**Hand-over note: benchtop vacuum drying oven**

A group of materials laboratories wants a benchtop vacuum drying oven for powders and samples that open heat or air would spoil. Planned volume is 1,200 a year.

**Use**
- At least 45 litres, on two levels. Each level takes one of their trays, 330 × 300 × 30 mm, and 10 kg.
- Drying up to 220 °C, reached within two hours from a 20 °C room.
- 150 Pa within ten minutes, using their own rotary vane pumps (2 L/s and up). The vacuum must hold with the pump off.
- Staff watch the samples throughout. Neither pumping down nor letting air back in may blow powder about.
- The door closes with one gloved hand, at no more than 20 N. Trays come straight out past it.

**Place and connections**
- Bench space is 850 wide, 650 deep with the mains cord plugged in, and 600 high under a wall shelf. The pump hose is not counted.
- The bench carries 120 kg, samples included.
- The pump stands at the left; its hose has 8 to 10 mm bore.
- 220 V, 50 Hz, GB 1002 socket. Two ovens share a 10 A circuit, so 5 A each.
- Their technicians stock temperature controllers in the 96 mm panel format of IEC 61554, cut-out 92 × 92 mm.

**Safety and care**
- Any window that carries the vacuum needs a strength factor of 3 or more.
- Window glass that can be touched stays at or below 80 °C (IEC 61010-1).
- If temperature control fails, heating must stop by itself, even if one safeguard fails too.
- Clean indoor air, 10 to 35 °C. Surfaces are wiped with alcohol. No flammable or corrosive loads.

**Maker**
A sheet-metal and machining shop. It has no edge-brushing machine, and its tumbler won't take large sheets, so their edges are dressed by hand. Its rule dies cut soft sheet up to 12 mm thick.

---

**What the atmosphere does**

Vacuum sets the largest load. I choose a chamber 415 wide, 345 high and 370 deep, which is 53 L. On its mouth the atmosphere presses with 0.415 × 0.345 × 101,000 = 14.5 kN. The other loads are small: 10 kg per shelf, the door's weight, and a hand on the handle, for which I allow a careless 50 N.

**Where the controls go**

The bench space decides the layout. A strip under the chamber that holds a 96 mm controller would take the height from 536 to over 630 mm, and the wall shelf is at 600. So the electrical bay stands at the left, 143 mm wide, behind its own control panel and on the pump's side. A galvanised partition separates it from the hot part.

**Thin walls with hoops**

The chamber is stainless 304, because it sees vapours and is wiped down. A flat 3 mm wall clamped over about 370 mm would bear 0.308 × 0.101 × 370² / 3² = 470 MPa, far past yield. A plain 6 mm wall would bear about 120 MPa but adds some 17 kg. Instead I weld on folded channels, 40 × 25 × 3: two closed hoops and two uprights at the back, 7.6 kg in all. The widest free strip is then 120 mm, and bears 0.101 × 120² / (2 × 3²) = 81 MPa. Small caps close the hoops' corners, which carry the bending moment.

**A pane that seats itself**

If the pane were fixed in the door, the vacuum's squeeze of the gasket would drag on hinges and latch. So the pane floats on four shouldered rods, 2 mm into the door and 2.5 mm out. The gasket bead is 6.6 high and gives about a fifth, 1.3 mm, which the float covers. The atmosphere's push passes from glass through gasket to the chamber's lip, and the door carries only weight and spring force.

The glass is toughened, 12.7 thick. Across the gasket's bead the span is 354 × 424 mm, so the stress is 0.375 × 0.101 × 354² / 12.7² = 29 MPa. Against 120 MPa that is a factor of 4; 10 mm glass would have only 2.5. A second pane, 4 mm with a heat-reflecting face, keeps hands off the hot one.

**Closing by hand**

Four springs of 42 N press the pane to the gasket. The latch, opposite the hinges, takes 168 × 277 / 533 = 87 N of that. A quarter-turn handle swings a ramped hook behind a mushroom-headed keeper. With a ramp of 4 in 13 and friction of 0.15, the hand needs 87 × 0.46 × 20 / 108 = 7 N, plus some 3 N for friction at the spindle's washers. The keeper screws in and out to set the door's pressure.

The keeper sits in the cabinet's face, but the gasket sits on the chamber. A slim stainless tie leads the pull back to the front hoop, so the thin face doesn't bow and slacken the seal.

**Held down at the back**

With the door at 90°, I estimate that on feet alone about 115 N on its edge would lift the rear ones, and 10 N less with both loaded shelves drawn out by 160 mm. The front feet already stand as far forward as the door hides them. So two forks of folded 2 mm sheet are welded under the base, behind the rear feet. The laboratory first drives two screws into the bench, then pushes the oven back until the forks slide under their heads. Someone who leans on the door's edge with 300 N pulls on the screws with (300 − 115) × 634 / 402 = 292 N.

The box is to hold a paper template, two wood screws of 6 mm with flat 14 mm heads, and a gauge that sets these heads 8 mm above the bench; the model has none of these yet. A top of steel or stone needs bolts instead. Before release the forks are to be tried with a load on the door's edge.

**Heat from outside**

Heaters inside would need live leads through the vacuum wall and would sit in the vapours. I strap eight flat mica heaters to the outside: two on each side, two on the roof and two under the floor. Each has 24.4 Ω. Four in series take 220 / 97.6 = 2.25 A, so the two belts take 4.5 A and 1,000 W. Leaf springs keep the heaters against the wall as the mica settles, and their screws go into welded bosses, so none pierces the chamber.

Between legs 424 mm apart the hot chamber grows by 424 × 16.5 × 10⁻⁶ × 230 = 1.6 mm. One leg is bolted fast and three slide. The chamber's walls pass the cabinet's face with 13 mm of room; its lip clears the opening by 2 mm on the way in. Four plies of 12 mm aluminium-silicate felt, the most a rule die cuts, lie on each side.

A solid state relay pulses the heat. If it sticks, an alarm relay, a 290 °C thermostat and a 318 °C fuse can each break the live wire. Thermostat and fuse press on the back wall beside a heater.

**Pumping without stirring powder**

The pump line has a tube of 8 mm bore, a ball valve and a brass barb of 7.5 mm bore. Its inlet in the chamber has a closed nose and draws through cross holes. A separate upper line serves gauge and vent, so both work with the valve shut. The vent hole is Ø2.5: 4.9 mm² × 0.2 L/s per mm² × 0.7 gives 0.7 L/s, so refilling takes over a minute.

**Making 1,200 a year**

- Cabinet, chamber and door are laser-cut and folded, which needs no large press tools. The back panel and the partition are punched on the turret press, which also forms louvres and cable bridges.
- The outer sheets are too large to tumble, so I break only the edges that a hand meets, by 0.3 mm.
- Small repeated pieces earn dies: 24 heater straps an oven make 28,800 a year.
- Handle, knob, gauge bezel and controller case are injection-moulded, with draft. The gasket is pressed in one piece, so it has no joint to leak.
- Pipe stubs, barb, pins and most valve parts are turned.
- Glass, heating ribbon, probe, cut-outs, compression fittings, gauge, switch, relay, inlet and cord set are bought.

**Order of assembly**

1. Weld and coat the frame; lay the lower blankets.
2. Weld the chamber, level its lip, test it for leaks and strap on the heaters.
3. Lower the chamber in on two eye bolts, push its mouth through the face, bolt it down, fit the tie's nut and pack the left side.
4. Fit partition, valve, power parts, control panel and tubes; test the fittings while they are bare, then pack the remaining blankets.
5. Slide on the shell from behind; fit back panel, barb, gasket and shelves.
6. Build and hang the door, fit the latch and set the keeper.

**Check against the brief**

- Volume: met, 53 L where 45 are asked.
- Trays: met for 330 × 300 × 30 mm. The shelf deck is 376 × 340. The tightest place is under the temperature probe, 36 mm above the upper deck.
- 10 kg per level: to be tested. I estimate about 80 MPa in a loaded shelf.
- 220 °C in two hours: to be tested. Heating 33 kg of chamber by 200 K takes 33 × 500 × 200 / 1,000 = 55 minutes before losses; I estimate 105 minutes to 250 °C with them. Samples come on top: 20 kg that heat like steel add 33 minutes, so the loaded time has to be worked out too.
- 150 Pa in ten minutes: to be tested. At 2 L/s the ideal time is 53 / 2 × ln(101,000 / 150) = 173 s; the tube slows the end.
- Holding vacuum: to be tested on every oven, with the valve shut.
- Powder: to be tested.
- Watching the samples: not shown. The window is 398 × 335 mm, but the chamber has no lamp; try room light on the lower tray, and add a lamp if it's too dim.
- Handle force: met by calculation, about 10 N of the 20 allowed.
- Trays past the door: met. The door opens 205°, and at 90° its works already clear the shelves by 42 mm.
- Space: met, 737 × 582 × 536 with the cord, in 850 × 650 × 600.
- Bench load: met, 75 kg specified and 95 kg loaded, on a bench for 120. My tally of pieces runs about 3 kg over, so weigh the first oven.
- Supply: met at 220 V, 4.6 A with the controls, by a cord with a GB 1002 plug. Mains 7% high would take about 4.9 A of the 5, which leaves little margin: ribbon 5% low in resistance would then exceed it, so its tolerance must be tightened or its length raised.
- Controller: missed. The 92 × 92 cut-out is right, but one from the technicians' stock would have to be rewired, as this one runs on 5 V. So before release the oven must be changed to the type they stock; its supply, outputs and depth have to be checked against the bay, and it may cost more than my own board. The model doesn't have that type yet.
- Hose: met for 10 mm bore, with a Ø11 barb at the left. A bore of 8 mm has to stretch by 38%, which is to be tested with their hose.
- Window strength: factor 4 where 3 is asked, for a cold pane and a short load. Heat and days of vacuum have yet to be worked out.
- Touchable glass at 80 °C: to be tested. I expect 65 to 80 °C, which may leave no margin; a wider air gap or a third pane is to be worked out.
- Heating faults: to be tested with thermocouples on the first oven.
- Alcohol, and a room at 35 °C: to be tested, on the coatings and plastics and in the closed electrical bay.

**Weak spots, still open**

- The forks cost the laboratories two screw holes. They hold only with the screws in place, and let go when the oven is drawn forward by about 30 mm. Someone who leans on the open door could then pull a hot oven over. Before release they need a catch against this, and the laboratories must be asked about the holes.
- The hoops' corners peak near 160 MPa by estimate, twice the walls' stress. At 250 °C 304 yields near 125 MPa, so the corners must be stiffened and calculated again.
- With the probe at 250 °C the chamber's middle is at about 230 °C until the controller is calibrated. Each oven's offset must be measured and set.
- The floor's heaters can be reached only by hoisting the chamber out; ask the technicians whether that will do.

design.py (build123d, millimetres) builds the pieces and their assembly, and ends with product, the parts list, where each made piece names the folder of its shop programs. Its other words: bodies: what moves as one, the first standing still; joins: how the copies of a body hold; joints: a tree, each at 0 in the pose drawn; after: joints that move first; holds_by: the pair that keeps a setting, or hand, or load; lifts_off: kept on by its weight, or free to be pulled out; stops: copies that meet at the end of a range; followers: pushed along until they touch; springs: their two ends; order: each copy with the way it comes from, and how far; show: about six seconds of the product at work; comes_out: pulls right out; beside: lies by the product; carries: the load of its use; yearly: how many are made in a year; spec: the ratings, loads, sizes and flows of such a product; tools: tool points with their payload; harnesses: wires and cables with their ends, holds and runs, cut to length. Part 1 of 5:

FILE: design.py
"""Benchtop vacuum drying oven, 53 litres, 1000 W: a braced stainless chamber, heated from outside, shut by a sprung glass pane."""

import math
from itertools import pairwise

from build123d import *


# ---------------------------------------------------------------- sizes
# Cabinet: x from its left side, y from its front face, z from the bench
WIDTH, DEPTH, TOP = 720, 455, 533
FOOT_DS, FOOT_H, FOOT_SEAT = (32, 38), 15, 5.6
FOOT_X, FOOT_YS = 50, (38, DEPTH - 45)  # the front pair stands as far forward as the door hides it, against tipping
FEET = [(218, FOOT_YS[0]), (FOOT_X, FOOT_YS[1]), *[(WIDTH - FOOT_X, y) for y in FOOT_YS]]  # the first lies under the left beam
SHELL_T, SHELL_R, SHELL_FLANGE = 1, 3, 18
EDGE_BREAK = 0.3  # on the cut edges of the outer sheets that a hand meets
SKIRT = FOOT_H - SHELL_T
SKIRT_FLANGE = 24
SKIRT_STUDS, FORK_MOUTH = [(x, 32) for x in (15, WIDTH - 15)], 10
BASE_T, BASE_RIM = 2, 22
DECK = FOOT_H + BASE_T
BEAM_W, BEAM_H, BEAM_L, SOCKET_HOLE = 40, 25, 436, 20
BEAM_SLOTS = (14, 9.6), (14, 12)  # front and rear: hot, the mounts stand 1.6 wider and 0.6 deeper
BEAM_TOP = DECK + BEAM_H
BENCH_FORK, BENCH_SLOT, BENCH_MOUTH = (28, 10, 45), (8, 35), 16  # for screws of 6 in the bench, whose heads stand 8 above it
BENCH_FORKS = [(x, y + FOOT_DS[1] / 2 + 1.5 + BENCH_FORK[2] / 2) for x, y in FEET[1::2]]  # behind the rear feet
FRAME_T, FRAME_RIM = 2, 18
GUSSET_T, GUSSET, CORNER_GUSSET = 1, (330, TOP - 7), (110, 125)  # how far back and up they reach
BAY_X, BAY_Z = (16, 127), (50, 495)  # opening behind the control panel
BACK_T, BACK_INSET, BACK_CORNER, BACK_HOLE, INLET_WINDOW = 1, 2, 2, 5, (54, 40, 4)
BACK_LOW = FOOT_H + 2 * BASE_T  # the back panel's lower edge lies on the flat of the base's rim
BACK_SCREWS = [(x, z) for x in (150, WIDTH / 2, WIDTH - 150) for z in (FOOT_H + 13, TOP - 10)] + [(x, z) for x in (10, WIDTH - 10) for z in (60, 275, 490)]
LOUVRE, LOUVRE_PITCH, LOUVRE_ROWS = (80, 10, 4), (100, 16), 4  # in the back panel
LOUVRE_FIELDS = [(-75, z, 1) for z in (150, 214, 406, 470)] + [(-430, z, 4) for z in (150, 470)]  # of bay and chamber, seen from behind
LOUVRES = [Pos(x, z) * place for x, z, columns in LOUVRE_FIELDS for place in GridLocations(*LOUVRE_PITCH, columns, LOUVRE_ROWS)]
INLET_X, INLET_Z, INLET_CUT, INLET_PITCH = 70, 72, (27.5, 32), 40  # IEC 60320 C14
INLET_T, INLET_DEEP, INLET_PINS = 3, 24, [(-7, 3), (7, 3), (0, 7)]  # live, neutral and earth, seen from outside
INLET_PLATE, INLET_PLATE_T, INLET_PLATE_DROP = (70, 80), 1.5, 12
DRAWER, DRAWER_Y, FUSE, FUSE_PITCH = (21, 8, 24), -10, (5.2, 20), 12  # IEC 60127 fuses 5 x 20
INLET_MOUTH, INLET_BEVEL, INLET_WELL, INLET_RISE = (24, 16), 5, 16.5, 5
INLET_PIN, INLET_PIN_LS = (2, 4), (12, 12, 15)  # the earth pin makes first
INLET_Y = DEPTH - BASE_T
CORD_D, CORD_SLEEVE = 7, (12, 24)  # 3 x 1 mm2, and its bend reliefs
CONNECTOR, CONNECTOR_NOSE, CONNECTOR_PLAY, CONTACT_GRIP = (32, 21, 20), 18, 0.5, 0.06  # IEC 60320 C13, angled
PLUG_D, PLUG_H, PLUG_TAIL, PLUG_AT = 36, 18, (16, 26), (130, 478)  # GB 1002, 10 A
BLADE, BLADES = (6.4, 1.5), [(10.3, 90, 21), (7.9, 210, 18), (7.9, 330, 18)]  # earth, live and neutral: radius, angle and length
EARTH_STUDS = [(40, 345), (110, 370), (105, 35), (25, 375), (80, 395)]  # for inlet, chamber, control panel, shell and back panel
SHELL_STUD_AT, BACK_STUD_AT = (10, 95), (32, 110)  # the other ends of the last two leads
PARTITION_X, PARTITION_T, PARTITION_RIM, PARTITION_END, PARTITION_TOP = 143, 1, 16, 428, 529
PARTITION_SCREWS = [(PARTITION_X - 8, y) for y in (60, 210, 390)]
PARTITION_STUDS = [(PARTITION_X - 8, z) for z in (90, 470)]

# Chamber
MID_X, MID_Z = 430, 270  # axis of chamber, door and window
CHAMBER_W, CHAMBER_D, CHAMBER_H, CHAMBER_R = 415, 370, 345, 25
WALL = 3
MOUTH_Y, LIP_W, LIP_PLAY = -6, 14, 2
REAR_Y = MOUTH_Y + CHAMBER_D
BEHIND_Y = REAR_Y + WALL
OUT_W, OUT_H = CHAMBER_W + 2 * WALL, CHAMBER_H + 2 * WALL
ROOF_Z, FLOOR_Z = MID_Z + OUT_H / 2, MID_Z - OUT_H / 2
BRACE_W, BRACE_H, BRACE_T = 40, 25, 3
BRACE_YS, BACK_BRACE_X = (65, 225), 70
LIFT_BOSS, LIFT_HOLE = (16, 20), 24  # M8
MOUNT_X, MOUNT_W, MOUNT_T, MOUNT_TOE, MOUNT_WEB, MOUNT_REACH = 212, 24, 3, 11, 18, 25
MOUNT_SPACER = (6.4, 9, BASE_T + 0.5)
MOUNT_H = FLOOR_Z - BRACE_H - BEAM_TOP
MOUNTS = [(MID_X + side * MOUNT_X, y + MOUNT_REACH) for y in BRACE_YS for side in (-1, 1)]
STUB_X, PUMP_STUB_Z, GAUGE_STUB_Z, STUB_D, STUB_NOSE = 572, 178, 389, 20, 9
STUB_L = 20
SENSOR_X, PROBE_Z = 280, 350
CUT_OUT_X, LIMITER_Z, LINK_Z = 260, 300, 215  # beside the rear left heater and under the blankets: 10 to 20 K hotter than the probe
BOND_X, LEADS_Z = 305, 150  # the chamber's earth stud, level with the leads' way in
PORTS = [(STUB_X, PUMP_STUB_Z), (STUB_X, GAUGE_STUB_Z), (SENSOR_X, PROBE_Z)]
STUB_COLLAR, STUB_BORE, STUB_FLOOR, STUB_WINDOW, STUB_WINDOW_Z = 24, 8, -6, 6, -3.5
PORT_DEPTHS, SEAL_RING = (13, 15.5), (14, 18, 1.5)  # G1/4 thread and its core hole; copper ring DIN 7603
PROBE_BOSS_L, PROBE_BORE, PROBE_TAIL = 20, 6.5, 25
LIMITER_D, LIMITER_H, LIMITER_PITCH, TAB, TAB_Z = 16, 13, 24, (6.3, 9, 0.8), 11
LIMITER_EAR, LIMITER_EAR_T = 2, 1  # the ears stand clear of the studs' flanges, so that the nuts press the face to the wall
GASKET_PAD, GASKET_BEAD, GASKET_WALL, GASKET_SETBACK = 2.5, 6.6, 2, 1
GASKET_LIP = GASKET_BEAD + 1.5
RAIL_W, RAIL_H, RAIL_T, RAIL_ZS = 23, 22, 1.5, (163, 293)
SHELF_W, SHELF_D, SHELF_H, SHELF_T, SHELF_BEVEL, SHELF_LIP = 396, 340, 18, 1.2, 10, 9
SHELF_Y, SHELF_PLAY, RUNNER_R = 12 + SHELF_D / 2, 1.5, 4

# Heating and insulation
HEATER_L, HEATER_W, HEATER_YS = 290, 80, (145, 305)
SHEATH_T, MICA_T, CARD_T, BACKING_T, PRESSER_T = 0.5, 0.5, 1, 1, 1.5
RIBBON_W, RIBBON_T = 3, 0.1  # 5 m of it have 24.4 ohms when hot; four heaters in series take 500 W at 220 V
WINDING_W, TURNS, TURN_PITCH, NOTCH_W = 72, 34, 7, 3.5
CARD_Z = SHEATH_T + MICA_T + RIBBON_T
POST_Z = CARD_Z + CARD_T + BACKING_T
COVER_Z = POST_Z + RIBBON_T
HEATER_T = COVER_Z + MICA_T + PRESSER_T
POST_SPACING, POST_L, POST_PLATE = 266, 20, 14  # M4
HEATER_POSTS = [(0, side * POST_SPACING / 2) for side in (-1, 1)]
POST_HOLE, POST_SPIGOT, POST_COLLAR = 11, 1, (15, 7)
POST_SEAT = HEATER_T + POST_COLLAR[1]
STRAP_L, STRAP_W, STRAP_T, STRAP_R, STRAP_PITCH = 116, 20, 1.5, 6, 100
STRAP_YS = (-115, 0, 115)  # the outer two lie just inside the posts' bushes, so that the heater can't walk along the wall
STRAP_BOSS, STRAP_SLOPE, STRAP_SPRUNG = (14, 7), 2.5, 5  # M5; free, the ridge is bent 5 degrees more, and so presses with 225 N
STRAP_RISE = STRAP_BOSS[1] - HEATER_T
LEAD_BRIDGE, LEAD_BRIDGE_T = (20, 6, 6), 1
BACK_BRIDGES = [(232, LEADS_Z, 0), (BOND_X, 235, 90), (BOND_X, 390, 90)]  # on the rear wall, with their turn
CORE_W, CORE_H = OUT_W + 2 * BRACE_H, OUT_H + 2 * BRACE_H  # the chamber over its braces
PLY_T, PLIES = 12, 4  # plies as thick as a rule die cuts
BLANKET_Y, BLANKET_L, BLANKET_SQUEEZE = 20, 390, 3.5
HOOP_TOP = ROOF_Z + BRACE_H
SIDE_BLANKET_H = HOOP_TOP + 2 * PLY_T - DECK
SLIT, SLIT_END, JUMPER_SLOT, LEADS_NOTCH, MOUNT_SLOT = 1.5, 12, (120, 24), 12, (22, 86)  # cuts in the blankets

# Door
DOOR_W, DOOR_H, DOOR_D, DOOR_Y = 578, 510, 36, -48
DOOR_T, DOOR_R, DOOR_RETURN = 1.5, 1, 10
WINDOW_W, WINDOW_H, WINDOW_R = 398, 335, 19
SHIELD_W, SHIELD_H, SHIELD_T = 455, 350, 4
RETAINER_L, RETAINER_W, RETAINER_T, RETAINER_GRIP = 516, 30, 1.5, 0.6
SHIELD_TAB_X, SHIELD_TAB_W, SHIELD_TAB_H = 160, 30, 8  # the retainer's tabs, on which the shield stands
PANE_W, PANE_H, PANE_T = 455, 400, 12.7
PANE_Y = MOUTH_Y - GASKET_BEAD  # its sealing face
PAD_T, PAD_LAP, PAD_L = 2, 7, 440
RETAINER_RISE = SHIELD_T + 2 * PAD_T - RETAINER_GRIP
CARRIER_T, CARRIER_EAR, CARRIER_PLAY = 1.5, 24, 0.8  # room to grow with the hot pane
ROD_X, ROD_Z = 246, 187
FLOAT_IN, FLOAT_OUT = 2, 2.5  # how far the pane floats into the door and out of it
ROD_D, ROD_JOURNAL, ROD_AF, ROD_FOOT, ROD_TAIL = 10, 6, 14, 4.5, 5
ROD_SINK, ROD_DEPTHS = 9.5, (13.5, 16)  # countersink over the stud's flange; M5 thread and its core hole
SKIN_Y = DOOR_Y + DOOR_T
EAR_Y = PANE_Y + PAD_T
ROD_Y = SKIN_Y + RETAINER_T
ROD_L = EAR_Y + CARRIER_T + FLOAT_OUT + ROD_TAIL - ROD_Y
SPRING_D, SPRING_WIRE, SPRING_COILS, SPRING_FREE = 14, 1.4, 7, 48  # 42 N each as fitted
SPRING_Y = ROD_Y + ROD_FOOT
SPRING_L = EAR_Y - SPRING_Y
RODS = [(MID_X + i * ROD_X, MID_Z + k * ROD_Z) for k in (1, -1) for i in (-1, 1)]

# Hinges
PIVOT_X, PIVOT_Y = 707, -30
DOOR_TOP, DOOR_BOTTOM = MID_Z + DOOR_H / 2, MID_Z - DOOR_H / 2
HINGE_T, HINGE_NOSE, HINGE_SPAN, HINGE_LEG = 4, 10, (-57, 13), 38
HINGE_HOLES, HINGE_DROP = (-46, -27, -8), 24
NUT_PLATE, NUT_PLATE_AT, NUT_PLATE_T = (114, 34), (23, 7), 6  # its middle lies inward of the middle screw, and higher
LEG_EDGE = (HINGE_SPAN[1], -PIVOT_Y - HINGE_T)  # the open door's face meets it
DOOR_SWING = round(180 + math.degrees(math.acos((PIVOT_Y - DOOR_Y) / math.hypot(*LEG_EDGE)) - math.atan2(*LEG_EDGE)), 1)
BLOCK_SPAN, BLOCK_W, BLOCK_T = (-54, 9), 30, 8
STILE_H, STILE_WALL, STILE_R, STILE_L = 15, 2, 3, DOOR_H - 2 * (DOOR_T + BLOCK_T)
HINGE_BUSH, BUSH_LIP, DOOR_SHIM = (8, 10, 5.5, 15), 1, (8.1, 14, 1)  # bore, outside, length and flange; DIN 988
HINGE_GAP = BUSH_LIP + DOOR_SHIM[2]
PIN_HEAD, PIN_HEAD_H, PIN_LIFT = 11, 3.5, 1
PIN_D, PIN_GROOVE = HINGE_BUSH[0], (7, 4)
PIN_L = PIN_LIFT + HINGE_T + HINGE_GAP + DOOR_T + BLOCK_T
UPPER_HINGE_Z, LOWER_HINGE_Z = DOOR_TOP + HINGE_GAP, DOOR_BOTTOM - HINGE_GAP
LOWER_HINGE_RISE = 12  # its leg is longer, to clear the base's rim
HINGE_ROWS = (UPPER_HINGE_Z - HINGE_DROP, LOWER_HINGE_Z + HINGE_DROP + LOWER_HINGE_RISE)
HINGE_SCREWS = [(PIVOT_X + x, z) for z in HINGE_ROWS for x in HINGE_HOLES]

# Latch
LATCH_X, LATCH_Z, LATCH_TURN, LATCH_POSE = 174, 267, 90, 4
UNLATCHED = LATCH_TURN - LATCH_POSE
HANDLE_W, HANDLE_L, HANDLE_OUT, HANDLE_BOSS, GRIP_T, BEAD = 20.5, 123, 34, 21, 9, (7, 1.5)
CORE_STRIP, CORE_STRIP_T, CORE_PINS, BOSS_HOLLOW = (15, 117.5), 3, (-55, -98), (15.5, 16)
SPINDLE_D, SPINDLE_SQUARE, SPINDLE_CORNERS, SPINDLE_SHANK, SPINDLE_TAIL = 10, 7, 9.6, 12.5, 10
RIVET_D, RIVET_HEAD = 6.8, (10, 1)  # the spindle's end, as turned and as spun over the core
THRUST_WASHER, WAVE_DS, WAVE_T, WAVE_H = (10.5, 20, 2), (10.2, 16), 0.2, 0.8  # two wave washers lie nested
HANDLE_Y, HANDLE_PARTING = DOOR_Y - THRUST_WASHER[2], HANDLE_OUT - 1.5
CORE_STRIP_Z = HANDLE_OUT - (GRIP_T + CORE_STRIP_T) / 2
HOOK_Y, HOOK_T, HOOK_R, HOOK_HUB, HOOK_ARC = -25, 5, 29, 12, (24, 118)
RAMP_L, RAMP_RISE, RAMP_FROM = 13, 4, HOOK_HUB - 2.5  # with the keeper's cone it catches a door 5 ajar; gasket and pane hold it 4 ajar
HOOK_SEAT = HANDLE_Y - HOOK_Y
SQUARES = [(HOOK_SEAT - HOOK_T + 0.3, HOOK_SEAT), (CORE_STRIP_Z, CORE_STRIP_Z + CORE_STRIP_T)]
LATCH_BOSS_D, LATCH_FLANGE, LATCH_BUSH = 24, (44, 2), (12, 20)
LATCH_BOSS_L = HOOK_Y - WAVE_H - WAVE_T - SKIN_Y
STOP_W, STOP_FROM, STOP_H = 8, 8.6, 5  # lug that ends the handle's turn
KEEPER_R, KEEPER_NECK, KEEPER_NECK_L, KEEPER_HEAD, KEEPER_CONE, KEEPER_L = 20, 6, 11, (14, 3.5), 1, 37
KEEPER_PLATE, KEEPER_PLATE_T, KEEPER_PLAY = (38, 60), 8, 1.2
KEEPER_Z = LATCH_Z + KEEPER_R
TIE_AF, TIE_L, TIE_NOSE, TIE_THREAD, TIE_RISE = 8, 90, 11, 23, 15  # M6
TIE_HOLE = 8  # room to set the chamber
TIE_X, TIE_Z = MID_X - (CORE_W + TIE_AF) / 2, KEEPER_Z + TIE_RISE

# Control panel
PANEL_X, PANEL_T = (3, 142), 2.5
PANEL_MID = sum(PANEL_X) / 2
PANEL_SCREWS = [(PANEL_MID + side * 44, z) for z in (SKIRT + 12.5, TOP - 12.5) for side in (-1, 1)]
GAUGE_X, GAUGE_Z, GAUGE_D, GAUGE_RING, GAUGE_REST = 95, 407, 60, 6, -135
DIAL_D, GAUGE_SWEEP = 51, 270
GAUGE_BODY, GAUGE_BACK, GAUGE_NECK, GAUGE_STEM, GAUGE_STUDS = 56, 21.5, 8, 11, 38
GAUGE_SEAL = (5.4, 9.3, 1.5)  # flat copper seal of EN 837 for G1/4
BEZEL_D, BEZEL_H, BEZEL_SPIGOT = 73, 4, 64
GAUGE_CLAMP, CLAMP_W, CLAMP_T = (74, 22), 30, 1.5
VENT_X, CAP_D, CAP_TOP_D, CAP_H, CAP_LIFT = 41, 26, 20, 16, 0.5
VENT_NOSE, VENT_NOSE_L, VENT_AF, VENT_FLANGE, VENT_THREAD, VENT_L = 9, 13, 16, 2, 12, 20
VENT_HOLE, VENT_HOLE_Z, VENT_GROOVE = 2.5, 6.5, (7.8, 10.2, 11.7)
VENT_SOCKET, VENT_BORE, VENT_FLOOR, CAP_TIGHT = 8, 4, 8, 0.2
TUBE_SOCKET, OLIVE_SEAT, OLIVE_CONE = 6.1, 8, 60  # compression end for a tube of 6
SWITCH_Z, SWITCH_RIM, SWITCH_CUT, SWITCH_TILT = 215.5, (21, 24), (19.2, 22), 10
SWITCH_DEEP, SWITCH_TABS = 12.5, [(x, y) for x in (0, 7) for y in (-5.5, 5.5)]
PANEL_STUD_AT = (55, 80)

# Controller: places from the middle of its front
CONTROL_Z, CONTROL_FACE, CONTROL_RIM = 309, 96, 2.5
CONTROL_CUT = 92  # IEC 61554 cut-out
CASE_W, CASE_D, CASE_WALL, DRAFT, ROOT_R = 91.4, 26, 1.7, 1, 0.6
CASE_CLAMP = (100, CASE_D - PANEL_T + CLAMP_T + 0.5)  # clear of the posts, so that its screws draw the bezel tight
OVERLAY, OVERLAY_T = 88, 0.25
UPPER_DISPLAY, UPPER_DISPLAY_AT, UPPER_DIGIT = (50.3, 19), (0, 26), 14.2
LOWER_DISPLAY, LOWER_DISPLAY_AT, LOWER_DIGIT = (40.2, 16), (6, 6), 10
DISPLAY_H, SEGMENT_DEEP = 8, 2
DIGIT_SLANT = 8
LAMPS = [(x, -10) for x in (-15, 5, 15, 25)]
KEYS, KEY_D = [(x, -30.5) for x in (-30, 0, 15, 30)], 10
KEY_H, KEY_BRIM, TACT_H = 4.6, 0.9, 5
BOARD, BOARD_T, BOARD_DROP, BOARD_PITCH = 85, 1.6, 6.3, 76
BOSS_D, BOSS_HOLE, POST_PITCH, POST_CORE = 6.5, 2.3, 82, (3.6, 18)

# Vacuum line
G14, G14_PITCH = 13.157, 1.337  # ISO 228 G1/4
VALVE_X, VALVE_Y, VALVE_Z = GAUGE_X, 297, 132.5
VALVE_BAR, VALVE_ENDS, VALVE_BORE, VALVE_PORT_Z = 32, (-35, 20), 8, -23  # heights count from the ball's centre toward the barb
VALVE_ROOM, VALVE_FLOOR, VALVE_THREAD, VALVE_DEPTHS = 19, 10.5, 20, (11, 18)  # M20 x 1; depths of G1/4 and its core hole
VALVE_SCREWS, VALVE_SCREW_DEPTHS = [(side * 11.5, side * -13.5) for side in (-1, 1)], (7.2, 9.3)  # M4
VALVE_FACE = VALVE_BAR / 2
O_CORD, O_GAP, O_GROOVE, UNION_RING, STEM_RING = 1.5, 1.2, 2.2, 18, 7.5  # O-rings, squeezed by a fifth
BALL_D, BALL_L, BALL_SLOT, BALL_SLOT_FLOOR = 18, 15, 3, 6.8
SEAT_BORE, SEAT_FACE, SEAT_STEP, SEAT_PLAY = 9, 6.2, 15, 0.1
UNION_AF, UNION_END, UNION_NECK, UNION_DEPTHS = 24, 28, 18.2, (11.2, 13.5)
STEM_D, STEM_BLADE, STEM_GROOVE, STEM_END, STEM_FLAT = 10, 8, 12.7, 35, 10
BRACKET_W, BRACKET_T, BRACKET_FOOT, BRACKET_OVER = 50, 4, 48, 20
BRACKET_Y = VALVE_Y - VALVE_FACE
BRACKET_HOLES = [(x, y) for x in (-18, 18) for y in (-19, -41)]
SHAFT_D, SHAFT_FLAT, SHAFT_BUSH = 6, 4.5, (6.06, 8, 4, 12)  # bar h9 in a plastic bush E10
COUPLING_D, COUPLING_BORE, COUPLING_L, COUPLING_FLANGE, COUPLING_SCREWS = 16, 6, 32, (26, 6), (11, 25)
SHANK_D, SHANK_L, SHANK_FLAT = COUPLING_BORE - 0.05, 18, 14  # the ends of stem and shaft in the coupling
COUPLING_Y, VALVE_TURN, VALVE_STOP_R, VALVE_STOP_D = BRACKET_Y - BRACKET_T - 0.2, 90, 10, 3
KNOB_D, KNOB_H, KNOB_BAR, KNOB_INDEX, KNOB_Y = 60, 10, (10, 14), 23, -5
KNOB_WALL, KNOB_BLEND, KNOB_CORE = 2.5, 0.9, (4.6, 26)
FLAT_L, KNOB_PLAY = 19, 0.22  # the shaft's length in the knob, and play at the mouth
KNOB_BOSS, KNOB_NUT_Y, KNOB_SCREW_Z, KNOB_SCREW_L = (11.5, 10.5), 7.5, 4, 8
FLAT_RISE = SHAFT_FLAT - SHAFT_D / 2
SHAFT_FRONT, SHAFT_END = KNOB_Y - FLAT_L, VALVE_Y - STEM_END - 2
PORT_D, BARB_D, BARB_BORE, BARB_OUT = 55, 11, 7.5, 17
BARB_AF, BARB_HEX, BARB_THREAD, BARB_STEP, BOOT_T, BOOT_COLLAR = 19, 32.5, 10.5, 34, 2, 8
BONDED_SEAL, BONDED_LIP = (16.2, 20.6, 2), (13.7, 0.3)  # G1/4: its steel ring; its lip's bore, and how far that stands out free
BARB_X = VALVE_X - UNION_END - BONDED_SEAL[2]
BOOT_L, BARB_L = BARB_X - BARB_HEX - SHELL_T, BARB_X + BARB_OUT
BARB_GROOVE = (BARB_L - 4.2, BARB_L - 3)
PUMP_TUBE, PUMP_BEND, GAUGE_TUBE, GAUGE_BEND, TUBE_WALL, TUBE_Y = 10, 20, 6, 15, 1, 446
TAIL_X, TAIL_Y, TAIL_L, TAIL_TURN = PARTITION_X - GAUGE_TUBE / 2, 385, 40, 30  # the gauge tube's end stands off the partition for its hose
CLIP_Y, CLIP_W, CLIP_T, CLIP_REACH, HOSE_D = 410, 10, 1, 11, 10  # DIN 72571
FITTING_STOP, FITTING_L, FITTING_THREAD, TEE_RISE = 12, 26, 10, 23
INTAKE_X, INTAKE_Y = VALVE_X - VALVE_PORT_Z, VALVE_Y + VALVE_FACE + SEAL_RING[2]
TEE_Y = GAUGE_BACK + GAUGE_NECK + GAUGE_STEM - FITTING_THREAD - PANEL_T  # its mouth on the gauge's stem
STUB_END, PROBE_Y = (REAR_Y + length + SEAL_RING[2] for length in (STUB_L, PROBE_BOSS_L))
PUMP_WAY = [(STUB_X, STUB_END + FITTING_STOP, PUMP_STUB_Z), (STUB_X, TUBE_Y, PUMP_STUB_Z), (INTAKE_X, TUBE_Y, VALVE_Z), (INTAKE_X, INTAKE_Y + FITTING_STOP, VALVE_Z)]
GAUGE_WAY = [(STUB_X, STUB_END + FITTING_STOP, GAUGE_STUB_Z), (STUB_X, TUBE_Y, GAUGE_STUB_Z), (TAIL_X, TUBE_Y, GAUGE_STUB_Z), (TAIL_X, TAIL_Y, GAUGE_STUB_Z),
             (TAIL_X - TAIL_L * math.sin(math.radians(TAIL_TURN)), TAIL_Y - TAIL_L * math.cos(math.radians(TAIL_TURN)), GAUGE_STUB_Z)]
VENT_WAY = [(VENT_X, VENT_L - VENT_SOCKET - PANEL_T, GAUGE_Z), (VENT_X, TEE_Y + TEE_RISE, GAUGE_Z), (GAUGE_X - FITTING_STOP, TEE_Y + TEE_RISE, GAUGE_Z)]
BRACKET_SCREWS = [(VALVE_X + x, BRACKET_Y + y) for x, y in BRACKET_HOLES]

# Electrical bay: the power parts stand on the base, where it is coolest, behind the control panel's opening
SUPPLY_AT, SUPPLY_BOARD, SUPPLY_PITCH, STANDOFF_H = (42, 65), (90, 60), (80, 50), 10
SINK_AT, SINK_L, SINK_W, SINK_H, SINK_PITCH = (45, 185), 90, 70, 28, 76
SINK_SEAT, SINK_FIN, FIN_PITCH, RELAY_PITCH = 6, 2, 9, 47.6
RELAY_BASE, RELAY_SEAT, RELAY_SCREWS = 3, 15, (25.4, 48.6)
TERMINAL_AT, TERMINAL_PITCH = (98, 125), 46
POLE_PITCH, POLE_ROWS, POLE_SEAT = 9, 10, 9
SUPPLY_POSTS = [(SUPPLY_AT[0] + i * SUPPLY_PITCH[1] / 2, SUPPLY_AT[1] + k * SUPPLY_PITCH[0] / 2) for i in (-1, 1) for k in (-1, 1)]
SINK_STUDS = [(SINK_AT[0], SINK_AT[1] + side * SINK_PITCH / 2) for side in (-1, 1)]
TERMINAL_STUDS = [(TERMINAL_AT[0] + side * TERMINAL_PITCH / 2, TERMINAL_AT[1]) for side in (-1, 1)]
BAY_STUDS = SINK_STUDS + TERMINAL_STUDS
LUG_T = 3  # feet of the terminal block
BRIDGE, RING_T = (18, 5, 3), 0.8  # lanced for cable ties; ring terminals
BRIDGES = {"inlet": (345, 50, 180), "valve": (260, 50, 180), "fork": (180, 50, 180), "switch": (95, 70, 180), "leads1": (230, 85, 0), "leads2": (330, 85, 0), "earth": (405, 110, 90),
           "controller": (130, 280, 180), "probe1": (400, PROBE_Z, 180), "probe2": (270, PROBE_Z, 180), "probe3": (140, PROBE_Z, 180)}  # on the partition, with the bundle's way

# Standard parts, by thread
CLEAR = {3: 3.4, 4: 4.5, 5: 5.5, 6: 6.6, 8: 9}
PITCH = {3: 0.5, 4: 0.7, 5: 0.8, 6: 1, 8: 1.25}
PAN_HEAD = {2.9: (5.5, 2.4), 3: (5.6, 2.4), 4: (8, 3.1), 4.2: (8, 3.5), 5: (9.5, 3.7), 6: (12, 4.6)}
TRUSS_HEAD, FLANGE_HEAD = (11.6, 3.1), (14.2, 1.1, 6.6)  # M5 and M6
NUT = {3: (5.5, 2.4), 4: (7, 3.2), 5: (8, 4.7), 6: (10, 5.2)}
WASHER = {4: (4.3, 9, 0.8), 6: (6.4, 12, 1.6)}
LARGE_WASHER, SERRATED_WASHER, HEAVY_WASHER = (4.3, 12, 1), (4.3, 8, 0.5), (6.4, 17, 3)  # ISO 7093 and DIN 6798 A, M4; DIN 7349, M6
STUD_FLANGE = (0.75, 1)  # of a weld stud: how far it stands out, and its height
CLINCH = {4: (5.4, 7.9, 2), 5: (6.4, 8.7, 2), 6: (8.7, 11, 4)}
WELD_NUT = {6: (10, 4.7)}  # DIN 928
TAPPING_PILOT = 3.2
TAP_DRILL, DRILL_POINT = {4: 3.3, 5: 4.2, 8: 6.8, G14: 11.8}, 140
RELIEF = {4: (3, 1.2), 6: (4.6, 1.8), G14: (11.2, 2.5)}  # root and width
DRIVER_SLOT = (1.5, 1.5)
PIN_GRIP = 0.03  # holes for dowels are reamed this much under size

RIGHT, LEFT, BACK, FRONT, UP, DOWN = (1, 0, 0), (-1, 0, 0), (0, 1, 0), (0, -1, 0), (0, 0, 1), (0, 0, -1)
STANDING, HANGING = (Align.CENTER, Align.CENTER, Align.MIN), (Align.CENTER, Align.CENTER, Align.MAX)


# ---------------------------------------------------------------- sketches and features that pieces share
def facing(at, way, turn=0):
    """A place whose z points the given way, with y upward where that way is level, turned about its z."""
    across = RIGHT if way[2] else Vector(UP).cross(Vector(way))
    return Location(Plane(at, x_dir=across, z_dir=way)) * Rotation(0, 0, turn)


def polar(radius, degrees):
    return radius * math.cos(math.radians(degrees)), radius * math.sin(math.radians(degrees))


def folded(path, t, r=None):
    """Section of a sheet that lies to the left of the path, bent at each corner with the inside radius r."""
    r = r or t
    points = [Vector(p) for p in path]
    ways = [(b - a).normalized() for a, b in pairwise(points)]
    lefts = [Vector(-way.Y, way.X) for way in ways]
    others = [p + (a + b) * (t / (1 + a.dot(b))) for p, a, b in zip(points, lefts[:1] + lefts, lefts + lefts[-1:])]
    with BuildSketch() as section:
        Polygon(*points, *others[::-1], align=None)
        for p, q, a, b in zip(points[1:], others[1:], ways, ways[1:]):
            outer, inner = (p, q) if a.cross(b).Z > 0 else (q, p)
            fillet(section.vertices().sort_by_distance(inner)[0], r)
            fillet(section.vertices().sort_by_distance(outer)[0], r + t)
    return section.sketch


def channel(width, height, t):
    """Section of a folded channel that stands on its toes."""
    return folded([(width / 2, 0), (width / 2, height), (-width / 2, height), (-width / 2, 0)], t)


def flange(start, end, inward, rise, height, t):
    """A square flange with its bend, along the outside corner from start to end of a sheet that lies inward."""
    along = Vector(end) - Vector(start)
    with BuildPart() as rim:
        with BuildSketch(Plane(start, x_dir=rise, z_dir=Vector(rise).cross(Vector(inward)))):
            add(folded([(0, 3 * t), (0, 0), (height, 0)], t))
        extrude(amount=along.length, dir=along.normalized())
    return rim.part


def formed(shape, t):
    """The patch of a sheet on z = 0 that is pressed up to a shape which stands on z = 0."""
    with BuildPart() as patch:
        extrude(shape.faces().sort_by(Axis.Z)[0], t, dir=UP)
        with Locations((0, 0, t)):
            add(shape)
        add(shape, mode=Mode.SUBTRACT)
    return patch.part


def half_section(*points):
    """Radius and height of a round piece's corners, to revolve about z."""
    with BuildSketch(Plane.XZ) as half:
        Polygon(*points, align=None)
    return half.sketch


def relief(d, shoulder, toward):
    """Corners of the groove in which a thread ends, from below; the thread lies on that side of its shoulder."""
    root, width = RELIEF[d]
    return [(root / 2, shoulder), (root / 2, shoulder + toward * width), (d / 2, shoulder + toward * width)][::toward]


def drilled_hole(d, depth):
    """What a drill takes out below z = 0, with its point."""
    with BuildPart() as hole:
        revolve(half_section((0, -depth - d / 2 / math.tan(math.radians(DRILL_POINT / 2))), (d / 2, -depth), (d / 2, 0), (0, 0)), Axis.Z)
    return hole.part


def tapped_hole(d, depths):
    with BuildPart() as hole:
        add(drilled_hole(TAP_DRILL[d], depths[1]))
        Cylinder(d / 2, depths[0], align=HANGING)
    return hole.part


def hexagon(across_flats, z=0):
    with BuildSketch(Plane.XY.offset(z)) as flats:
        RegularPolygon(across_flats / 2, 6, major_radius=False)
    return flats.sketch


def chamber_outline(beyond):
    """The chamber's section, grown all round."""
    with BuildSketch() as outline:
        RectangleRounded(CHAMBER_W + 2 * beyond, CHAMBER_H + 2 * beyond, CHAMBER_R + beyond)
    return outline.sketch


# ---------------------------------------------------------------- cabinet
def shell_sheet():
    """Top and sides in one sheet; it slides on from behind until its forks take the base's studs, and the back panel's screws keep it there."""
    bend, corner = 2 * SHELL_T, SHELL_R + SHELL_T
    with BuildPart() as shell:
        with BuildSketch(Plane.XZ):
            add(folded([(WIDTH, SKIRT + bend), (WIDTH, TOP), (0, TOP), (0, SKIRT + bend)], SHELL_T, SHELL_R))
        extrude(amount=bend - DEPTH)
        for x, inward in ((0, RIGHT), (WIDTH, LEFT)):  # flanges under the base and for the back panel
            add(flange((x, 0, SKIRT), (x, DEPTH - bend, SKIRT), UP, inward, SKIRT_FLANGE, SHELL_T))
            add(flange((x, DEPTH, SKIRT + bend), (x, DEPTH, TOP - corner), FRONT, inward, SHELL_FLANGE, SHELL_T))
        add(flange((corner, DEPTH, TOP), (WIDTH - corner, DEPTH, TOP), FRONT, DOWN, SHELL_FLANGE, SHELL_T))
        with BuildSketch(Plane.XZ.offset(-DEPTH)):  # mitres
            with Locations(Location((0, TOP), -45), Location((WIDTH, TOP), 45)):
                Rectangle(4 * SHELL_FLANGE, 0.6)
        extrude(amount=SHELL_T, mode=Mode.SUBTRACT)
        with BuildSketch(Plane.XZ.offset(-DEPTH)):
            with Locations(*BACK_SCREWS):
                Circle(TAPPING_PILOT / 2)
            with Locations(SHELL_STUD_AT):
                Circle(4 / 2)
        extrude(amount=SHELL_T, mode=Mode.SUBTRACT)
        with BuildSketch(Plane.XY.offset(SKIRT)):  # forks with a lead-in
            for x, y in SKIRT_STUDS:
                with Locations((x, 0)):
                    SlotCenterToCenter(2 * y, CLEAR[4], rotation=90)
                    RegularPolygon(FORK_MOUTH / 2, 4)
        extrude(amount=SHELL_T, mode=Mode.SUBTRACT)
        with BuildSketch(Plane.YZ):  # opening round the hose barb
            with Locations((VALVE_Y, VALVE_Z)):
                Circle(PORT_D / 2)
        extrude(amount=SHELL_T, mode=Mode.SUBTRACT)
    return shell.part


def make_shell():
    """Its edges are broken along the front, round the side opening and under the base, where the oven is lifted."""
    with BuildPart() as shell:
        add(shell_sheet())
        front = shell.edges().group_by(Axis.Y)[0]
        outside = [(WIDTH / 2, 0, TOP), *[(x, 0, z) for x in (0, WIDTH) for z in (SKIRT, MID_Z, TOP)]]
        chamfer([front.sort_by_distance(at)[0] for at in outside], EDGE_BREAK)
        rims = [(0, VALVE_Y, VALVE_Z), *[(x, DEPTH / 2, SKIRT) for x in (SKIRT_FLANGE, WIDTH - SKIRT_FLANGE)]]
        chamfer([shell.edges().sort_by_distance(at)[0] for at in rims], EDGE_BREAK)
    return shell.part


def make_base():
    """The pan that carries chamber, partition, valve and power parts"""
    left, right, bend = SHELL_T, WIDTH - SHELL_T, 2 * BASE_T
    with BuildPart() as base:
        with BuildSketch(Plane.XY.offset(FOOT_H)):
            with Locations((left + bend, FRAME_T + bend)):
                Rectangle(right - left - 2 * bend, DEPTH - FRAME_T - 2 * bend, align=Align.MIN)
        extrude(amount=BASE_T)
        add(flange((left + bend, FRAME_T, FOOT_H), (right - bend, FRAME_T, FOOT_H), BACK, UP, BASE_RIM, BASE_T))
        add(flange((SHELL_FLANGE + 2, DEPTH, FOOT_H), (WIDTH - SHELL_FLANGE - 2, DEPTH, FOOT_H), FRONT, UP, BASE_RIM, BASE_T))
        for x, inward in ((left, RIGHT), (right, LEFT)):
            add(flange((x, FRAME_RIM + 2, FOOT_H), (x, DEPTH - bend, FOOT_H), inward, UP, BASE_RIM, BASE_T))
        with BuildSketch(Plane.XZ.offset(-FRAME_T)):
            with Locations(*PANEL_SCREWS[:2]):
                Circle(CLINCH[5][0] / 2)
        extrude(amount=-BASE_T, mode=Mode.SUBTRACT)
        with BuildSketch(Plane.XY.offset(FOOT_H)):
            with Locations(*FEET):
                Circle(CLINCH[6][0] / 2)
            with Locations(*MOUNTS):
                Circle(SOCKET_HOLE / 2)
            with Locations(*PARTITION_SCREWS, *BRACKET_SCREWS):
                Circle(CLINCH[4][0] / 2)
            with Locations(*EARTH_STUDS, *SKIRT_STUDS, *BAY_STUDS):
                Circle(4 / 2)
            with Locations(*SUPPLY_POSTS):
                Circle(4.2 / 2)
        extrude(amount=BASE_T, mode=Mode.SUBTRACT)
        with BuildSketch(Plane.XZ.offset(-DEPTH)):
            with Locations(*BACK_SCREWS):
                Circle(TAPPING_PILOT / 2)
        extrude(amount=BASE_T, mode=Mode.SUBTRACT)
    return base.part


def make_base_beam():
    """Channel from rim to rim, stitch-welded by its toes, on which the chamber stands"""
    with BuildPart() as beam:
        with BuildSketch(Plane.XZ):
            add(channel(BEAM_W, BEAM_H, BASE_T))
        extrude(amount=BEAM_L / 2, both=True)
        with BuildSketch():
            for (_, y), slot in zip(MOUNTS[::2], BEAM_SLOTS):
                with Locations((0, y - DEPTH / 2)):
                    SlotOverall(*slot)
        extrude(amount=BEAM_H, mode=Mode.SUBTRACT)
    return beam.part


def make_bench_fork():
    """Channel stitch-welded under the base by its toes; pushed back under a screw's head, it keeps the oven from tipping"""
    with BuildPart() as fork:
        with BuildSketch(Plane.XZ):
            add(channel(*BENCH_FORK[:2], BASE_T))
        extrude(amount=BENCH_FORK[2] / 2, both=True)
        with BuildSketch():  # open to the rear, with a lead-in
            with Locations((0, -BENCH_FORK[2] / 2)):
                SlotCenterToCenter(2 * BENCH_SLOT[1], BENCH_SLOT[0], rotation=90)
                RegularPolygon(BENCH_MOUTH / 2, 4)
        extrude(amount=BENCH_FORK[1], mode=Mode.SUBTRACT)
    return fork.part


def make_gusset(reach=GUSSET):
    """Ties the hinge side of the frame back to the base against the open door's weight"""
    front, low, (rear, high) = 3 * BASE_T, DECK + 3, reach
    with BuildPart() as gusset:
        with BuildSketch():
            Polygon((front, low), (rear, low), (rear, FOOT_H + BASE_RIM), (FRAME_RIM + 4, high), (front, high), align=None)
        extrude(amount=GUSSET_T)
        fillet(gusset.edges().filter_by(Axis.Z), 2)
    return gusset.part


def make_corner_gusset():
    """Keeps the frame's left side square to the base, and leaves the bay open"""
    return make_gusset(CORNER_GUSSET)


def make_front_frame():
    """The cabinet's face, spot-welded to the base; the chamber's mouth passes it without touching."""
    left, right, top, bend = SHELL_T, WIDTH - SHELL_T, TOP - SHELL_T, 2 * FRAME_T
    with BuildPart() as frame:
        with BuildSketch(Plane.XZ):
            with Locations((left + bend, FOOT_H)):
                Rectangle(right - left - 2 * bend, top - bend - FOOT_H, align=Align.MIN)
        extrude(amount=-FRAME_T)
        add(flange((left + bend, 0, top), (right - bend, 0, top), DOWN, BACK, FRAME_RIM, FRAME_T))
        for x, inward in ((left, RIGHT), (right, LEFT)):
            add(flange((x, 0, DECK), (x, 0, top - bend), inward, BACK, FRAME_RIM, FRAME_T))
        with BuildSketch(Plane.XZ):
            with Locations((MID_X, MID_Z)):
                add(chamber_outline(LIP_W + LIP_PLAY))
            with Locations((BAY_X[0], BAY_Z[0])):
                RectangleRounded(BAY_X[1] - BAY_X[0], BAY_Z[1] - BAY_Z[0], 6, align=Align.MIN)
            with Locations(*PANEL_SCREWS[2:]):
                Circle(CLINCH[5][0] / 2)
            with Locations(*PARTITION_STUDS):
                Circle(4 / 2)
            with Locations(*HINGE_SCREWS, *PANEL_SCREWS[:2]):
                Circle(CLEAR[5] / 2)
            with Locations((LATCH_X, KEEPER_Z)):
                Circle(CLEAR[8] / 2)
            with Locations((TIE_X, TIE_Z)):
                Circle(TIE_HOLE / 2)
        extrude(amount=-FRAME_T, mode=Mode.SUBTRACT)
    return frame.part


def louvre_hood():
    """A louvre's shape over the sheet; it is cut open along its edge at -y."""
    long, wide, high = LOUVRE
    with BuildPart() as hood:
        with BuildSketch(Plane.XZ):
            Trapezoid(long, high, 45, align=(Align.CENTER, Align.MIN))
        extrude(amount=wide / 2, both=True)
        with BuildSketch(Plane.YZ):
            Polygon((-wide / 2, 0), (wide / 2, 0), (-wide / 2, high), align=None)
        extrude(amount=long / 2, both=True, mode=Mode.INTERSECT)
    return hood.part


def back_sheet():
    """Service cover with louvres that open downward; seen from behind"""
    with BuildPart() as panel:
        with BuildSketch():
            with Locations((-BACK_INSET, BACK_LOW)):
                RectangleRounded(WIDTH - 2 * BACK_INSET, TOP - BACK_INSET - BACK_LOW, BACK_CORNER, align=(Align.MAX, Align.MIN))
            with Locations(*[(-x, z) for x, z in BACK_SCREWS]):
                Circle(BACK_HOLE / 2, mode=Mode.SUBTRACT)
            with Locations((-BACK_STUD_AT[0], BACK_STUD_AT[1])):
                Circle(4 / 2, mode=Mode.SUBTRACT)
            with Locations((-INLET_X, INLET_Z)):
                RectangleRounded(*INLET_WINDOW, mode=Mode.SUBTRACT)
            with Locations(*LOUVRES):
                Rectangle(*LOUVRE[:2], mode=Mode.SUBTRACT)
        extrude(amount=BACK_T)
        with Locations(*LOUVRES):
            add(formed(louvre_hood(), BACK_T))
    return panel.part


def make_back_panel():
    """Its edges are broken all round, at the inlet's window and along the louvres' lips"""
    with BuildPart() as panel:
        add(back_sheet())
        skin = panel.faces().filter_by(Plane.XY).sort_by(Axis.Z)[-1]
        window = skin.inner_wires().sort_by_distance((-INLET_X, INLET_Z, BACK_T))[0]
        chamfer(skin.outer_wire().edges() + window.edges() + panel.edges().group_by(Axis.Z)[-1], EDGE_BREAK)
    return panel.part


def make_inlet_plate():
    """Keeps the mains inlet on the base when the back is off"""
    with BuildPart() as plate:
        with BuildSketch():
            with Locations((0, -INLET_PLATE_DROP)):
                RectangleRounded(*INLET_PLATE, 3)
            RectangleRounded(*INLET_CUT, 1.5, mode=Mode.SUBTRACT)
            with GridLocations(INLET_PITCH, 0, 2, 1):
                Circle(CLEAR[3] / 2, mode=Mode.SUBTRACT)
        extrude(amount=INLET_PLATE_T)
    return plate.part


def tie_bridge():
    long, wide, high = BRIDGE
    with BuildPart() as bridge:
        with BuildSketch(Plane.XZ):
            Trapezoid(long, high, 45, align=(Align.CENTER, Align.MIN))
        extrude(amount=wide / 2, both=True)
    return bridge.part


def make_partition():
    """Wall between insulation and electrical bay"""
    t, bend = PARTITION_T, 2 * PARTITION_T
    front, rear, low, high = FRAME_T + bend, PARTITION_END - bend, DECK + bend, PARTITION_TOP - bend
    with BuildPart() as wall:
        with BuildSketch(Plane.YZ):
            with Locations((front, low)):
                Rectangle(rear - front, high - low, align=Align.MIN)
                Rectangle(BASE_T + 2, BASE_RIM, align=Align.MIN, mode=Mode.SUBTRACT)  # clears the base's rim
            with Locations((CLIP_Y, GAUGE_STUB_Z + CLIP_REACH)):
                Circle(4 / 2, mode=Mode.SUBTRACT)
        extrude(amount=t)
        with Locations(*[facing((t, y, z), LEFT, way) for y, z, way in BRIDGES.values()]):
            Box(*BRIDGE, align=STANDING, mode=Mode.SUBTRACT)
            add(formed(tie_bridge(), t))
        add(flange((t, FRAME_T, low + BASE_RIM), (t, FRAME_T, high), BACK, LEFT, PARTITION_RIM, t))
        add(flange((0, PARTITION_END, low), (0, PARTITION_END, high), FRONT, RIGHT, PARTITION_RIM, t))
        for z, inward in ((DECK, UP), (PARTITION_TOP, DOWN)):
            add(flange((t, FRAME_RIM + 2, z), (t, rear, z), inward, LEFT, PARTITION_RIM, t))
        with Locations(*[(x - PARTITION_X, y, DECK) for x, y in PARTITION_SCREWS]):
            Cylinder(CLEAR[4] / 2, t, align=STANDING, mode=Mode.SUBTRACT)
        with Locations(*[facing((x - PARTITION_X, FRAME_T, z), BACK) for x, z in PARTITION_STUDS]):
            Cylinder(CLEAR[4] / 2, t, align=STANDING, mode=Mode.SUBTRACT)
    return wall.part


def make_hinge_nut_plate():
    """Doubler behind the frame's face, tapped M5; it spreads the moment of a door that is pushed against its stop"""
    with BuildPart() as plate:
        with BuildSketch():
            with Locations(NUT_PLATE_AT):
                RectangleRounded(*NUT_PLATE, 3)
            with Locations(*[(x - HINGE_HOLES[1], 0) for x in HINGE_HOLES]):
                Circle(5 / 2, mode=Mode.SUBTRACT)
        extrude(amount=NUT_PLATE_T)
    return plate.part


def make_keeper_plate():
    """Tapped M8, behind the frame's face; it leads the keeper's pull to the latch tie"""
    tie = Vector(LATCH_X - TIE_X, TIE_RISE)
    with BuildPart() as plate:
        with BuildSketch():
            with Locations(tie / 2):
                RectangleRounded(*KEEPER_PLATE, 2)
            Circle(8 / 2, mode=Mode.SUBTRACT)
            with Locations(tie):
                Circle(TIE_HOLE / 2, mode=Mode.SUBTRACT)
        extrude(amount=KEEPER_PLATE_T)
    return plate.part


# ---------------------------------------------------------------- chamber
def make_chamber_wrapper():
    """Floor, sides and roof in one sheet, with a welded seam in the roof."""
    with BuildPart() as wrapper:
        with BuildSketch():
            add(chamber_outline(WALL))
            add(chamber_outline(0), mode=Mode.SUBTRACT)
        extrude(amount=CHAMBER_D - WALL)
    return wrapper.part


def make_chamber_back():
    with BuildPart() as back:
        with BuildSketch():
            add(chamber_outline(WALL))
            with Locations(*[(x - MID_X, z - MID_Z) for x, z in PORTS]):
                Circle(STUB_D / 2 + 0.1, mode=Mode.SUBTRACT)
        extrude(amount=WALL)
    return back.part


def make_chamber_lip():
    """The flange that the gasket straddles"""
    with BuildPart() as lip:
        with BuildSketch():
            add(chamber_outline(LIP_W))
            add(chamber_outline(0), mode=Mode.SUBTRACT)
        extrude(amount=WALL)
    return lip.part

def make_brace(length):
    """Channel, stitch-welded by its toes; four make a closed hoop"""
    with BuildPart() as brace:
        with BuildSketch(Plane.YZ):
            add(channel(BRACE_W, BRACE_H, BRACE_T))
        extrude(amount=length / 2, both=True)
    return brace.part


def make_long_brace():
    return make_brace(CORE_W)


def make_short_brace():
    return make_brace(OUT_H)


def make_brace_cap():
    """Shuts a long brace's end over the web of the short one, so that the hoop's corner carries its moment; the seam round it is dressed flush"""
    with BuildPart() as cap:
        with BuildSketch() as outline:
            Rectangle(BRACE_W - 2 * BRACE_T - 0.4, BRACE_H - BRACE_T, align=(Align.CENTER, Align.MIN))
            fillet(outline.vertices().group_by(Axis.Y)[-1], BRACE_T)
        extrude(amount=BRACE_T)
    return cap.part


def make_lifting_boss():
    """On top of a hoop, M8: it takes an eye bolt while the bare chamber is lowered in"""
    with BuildPart() as boss:
        Cylinder(LIFT_BOSS[0] / 2, LIFT_BOSS[1], align=STANDING)
        chamfer(boss.edges().sort_by(Axis.Z)[-1], 0.5)
        Hole(8 / 2)
    return boss.part


def make_latch_tie():
    """Hexagon bar welded along the front hoop; its nut holds the frame beside the keeper, so that the latch pulls against the chamber"""
    with BuildPart() as tie:
        revolve(half_section((0, 0), *relief(6, 0, 1), (3, TIE_THREAD - 0.7), (2.3, TIE_THREAD), (0, TIE_THREAD)), Axis.Z)
        extrude(hexagon(TIE_AF), TIE_THREAD - TIE_L)
    return tie.part


def make_chamber_mount():
    """A narrow leg that passes little heat. The one by the latch is bolted fast; the others slide as the chamber grows"""
    under = MOUNT_H - MOUNT_T
    with BuildPart() as mount:
        with BuildSketch(Plane.YZ):
            add(folded([(-MOUNT_TOE, 0), (MOUNT_WEB, 0), (MOUNT_WEB, under), (MOUNT_REACH + 12, under)], MOUNT_T))
        extrude(amount=MOUNT_W / 2, both=True)
        Cylinder(CLEAR[6] / 2, MOUNT_T, align=STANDING, mode=Mode.SUBTRACT)
    return mount.part


def make_mount_spacer():
    """Takes the bolt's squeeze in the beam's slot, and so leaves a mount free to slide"""
    return make_ring(*MOUNT_SPACER)


def make_port(start, end):
    """Boss that is welded into the rear wall up to its collar, with a G1/4 thread and a face for a copper ring."""
    r, collar = STUB_D / 2, STUB_COLLAR / 2
    with BuildPart() as port:
        revolve(half_section((0, start), (r - 1, start), (r, start + 1), (r, WALL), (collar, WALL), (collar, WALL + 3), (r, WALL + 5),
                             (r, end - 0.5), (r - 0.5, end), (0, end)), Axis.Z)
        with Locations((0, 0, end)):
            add(tapped_hole(G14, PORT_DEPTHS), mode=Mode.SUBTRACT)
    return port.part


def make_pipe_stub():
    """Its closed nose draws from the sides, so that powder stays on the shelves."""
    with BuildPart() as stub:
        add(make_port(-STUB_NOSE, STUB_L))
        with Locations((0, 0, STUB_L)):
            add(drilled_hole(STUB_BORE, STUB_L - STUB_FLOOR), mode=Mode.SUBTRACT)
        with Locations(facing((0, 0, STUB_WINDOW_Z), BACK)):
            Cylinder(STUB_WINDOW / 2, 2 * STUB_D, mode=Mode.SUBTRACT)
    return stub.part


def make_probe_boss():
    """Seat of the Pt100"""
    with BuildPart() as boss:
        add(make_port(0, PROBE_BOSS_L))
        Hole(PROBE_BORE / 2)
    return boss.part


def make_shelf_rail():
    with BuildPart() as rail:
        with BuildSketch(Plane.YZ):
            add(folded([(-RAIL_H, 0), (0, 0), (0, RAIL_W)], RAIL_T))
        extrude(amount=SHELF_D / 2, both=True)
    return rail.part


def make_shelf():
    """A plain deck with a lip at front and rear; its bevelled skirts end in runners, which take heat from the rails."""
    side, deck, knee, runner = SHELF_W / 2, SHELF_W / 2 - SHELF_BEVEL, SHELF_H - SHELF_BEVEL, CHAMBER_W / 2 - SHELF_PLAY
    half = [(runner, SHELF_T), (side, SHELF_T), (side, knee), (deck, SHELF_H)]
    with BuildPart() as shelf:
        with BuildSketch(Plane.XZ):
            add(folded(half + [(-x, z) for x, z in reversed(half)], SHELF_T))
        extrude(amount=SHELF_D / 2 - 2 * SHELF_T, both=True)
        corners = shelf.edges().filter_by(Axis.Z).group_by(Axis.X)
        fillet(corners[0] + corners[-1], RUNNER_R)
        for y, inward in ((-SHELF_D / 2, BACK), (SHELF_D / 2, FRONT)):
            add(flange((1.5 - deck, y, SHELF_H), (deck - 1.5, y, SHELF_H), inward, DOWN, SHELF_LIP, SHELF_T))
    return shelf.part


def make_door_gasket():
    """One-piece ring that grips the chamber's flange, clear of the shelves' way. The pane folds its soft lip, drawn free, and seats on the bead, which the vacuum squeezes by a fifth."""
    outer, heel, root, lean = LIP_W + GASKET_WALL, MOUTH_Y + 0.3, 10, GASKET_LIP - GASKET_PAD
    with BuildPart() as gasket:
        with BuildSketch(Plane.XZ.shift_origin((CHAMBER_W / 2, 0, 0))) as section:
            Polygon((GASKET_SETBACK, 0), (LIP_W, 0), (LIP_W, -WALL), (LIP_W - 5, -WALL), (LIP_W - 5, heel), (outer, heel), (outer, GASKET_PAD),
                    (root + 2.8, GASKET_PAD), (root + lean + 1, GASKET_LIP - 0.8), (root + lean + 0.8, GASKET_LIP), (root + lean, GASKET_LIP), (root, GASKET_PAD),
                    (root - 1.5, GASKET_PAD), (root - 2, GASKET_BEAD), (GASKET_SETBACK + 0.5, GASKET_BEAD), align=None)
            fillet(section.vertices().filter_by(lambda v: math.isclose(v.Y, GASKET_BEAD)), 2)
            fillet(section.vertices().filter_by(lambda v: math.isclose(v.Y, GASKET_PAD)), 0.5)
        sweep(path=chamber_outline(0).wire())
    return gasket.part


def make_heater_boss():
    """Welded on the wall, so that no screw pierces it; tapped M5"""
    with BuildPart() as boss:
        Cylinder(STRAP_BOSS[0] / 2, STRAP_BOSS[1], align=STANDING)
        chamfer(boss.edges().sort_by(Axis.Z)[-1], 0.5)
        Hole(5 / 2)
    return boss.part


def make_heater_strap():
    """Leaf spring, screwed down tight on two bosses; its ridge keeps the heater pressed to the wall as the micas settle"""
    half = [(STRAP_RISE / math.tan(math.radians(STRAP_SLOPE)), STRAP_RISE), (STRAP_L / 2, STRAP_RISE)]
    with BuildPart() as strap:
        with BuildSketch(Plane.XZ):
            add(folded([*[(-x, z) for x, z in reversed(half)], (0, 0), *half], STRAP_T, STRAP_R))
        extrude(amount=STRAP_W / 2, both=True)
        with GridLocations(STRAP_PITCH, 0, 2, 1):
            Hole(CLEAR[6] / 2)
    return strap.part
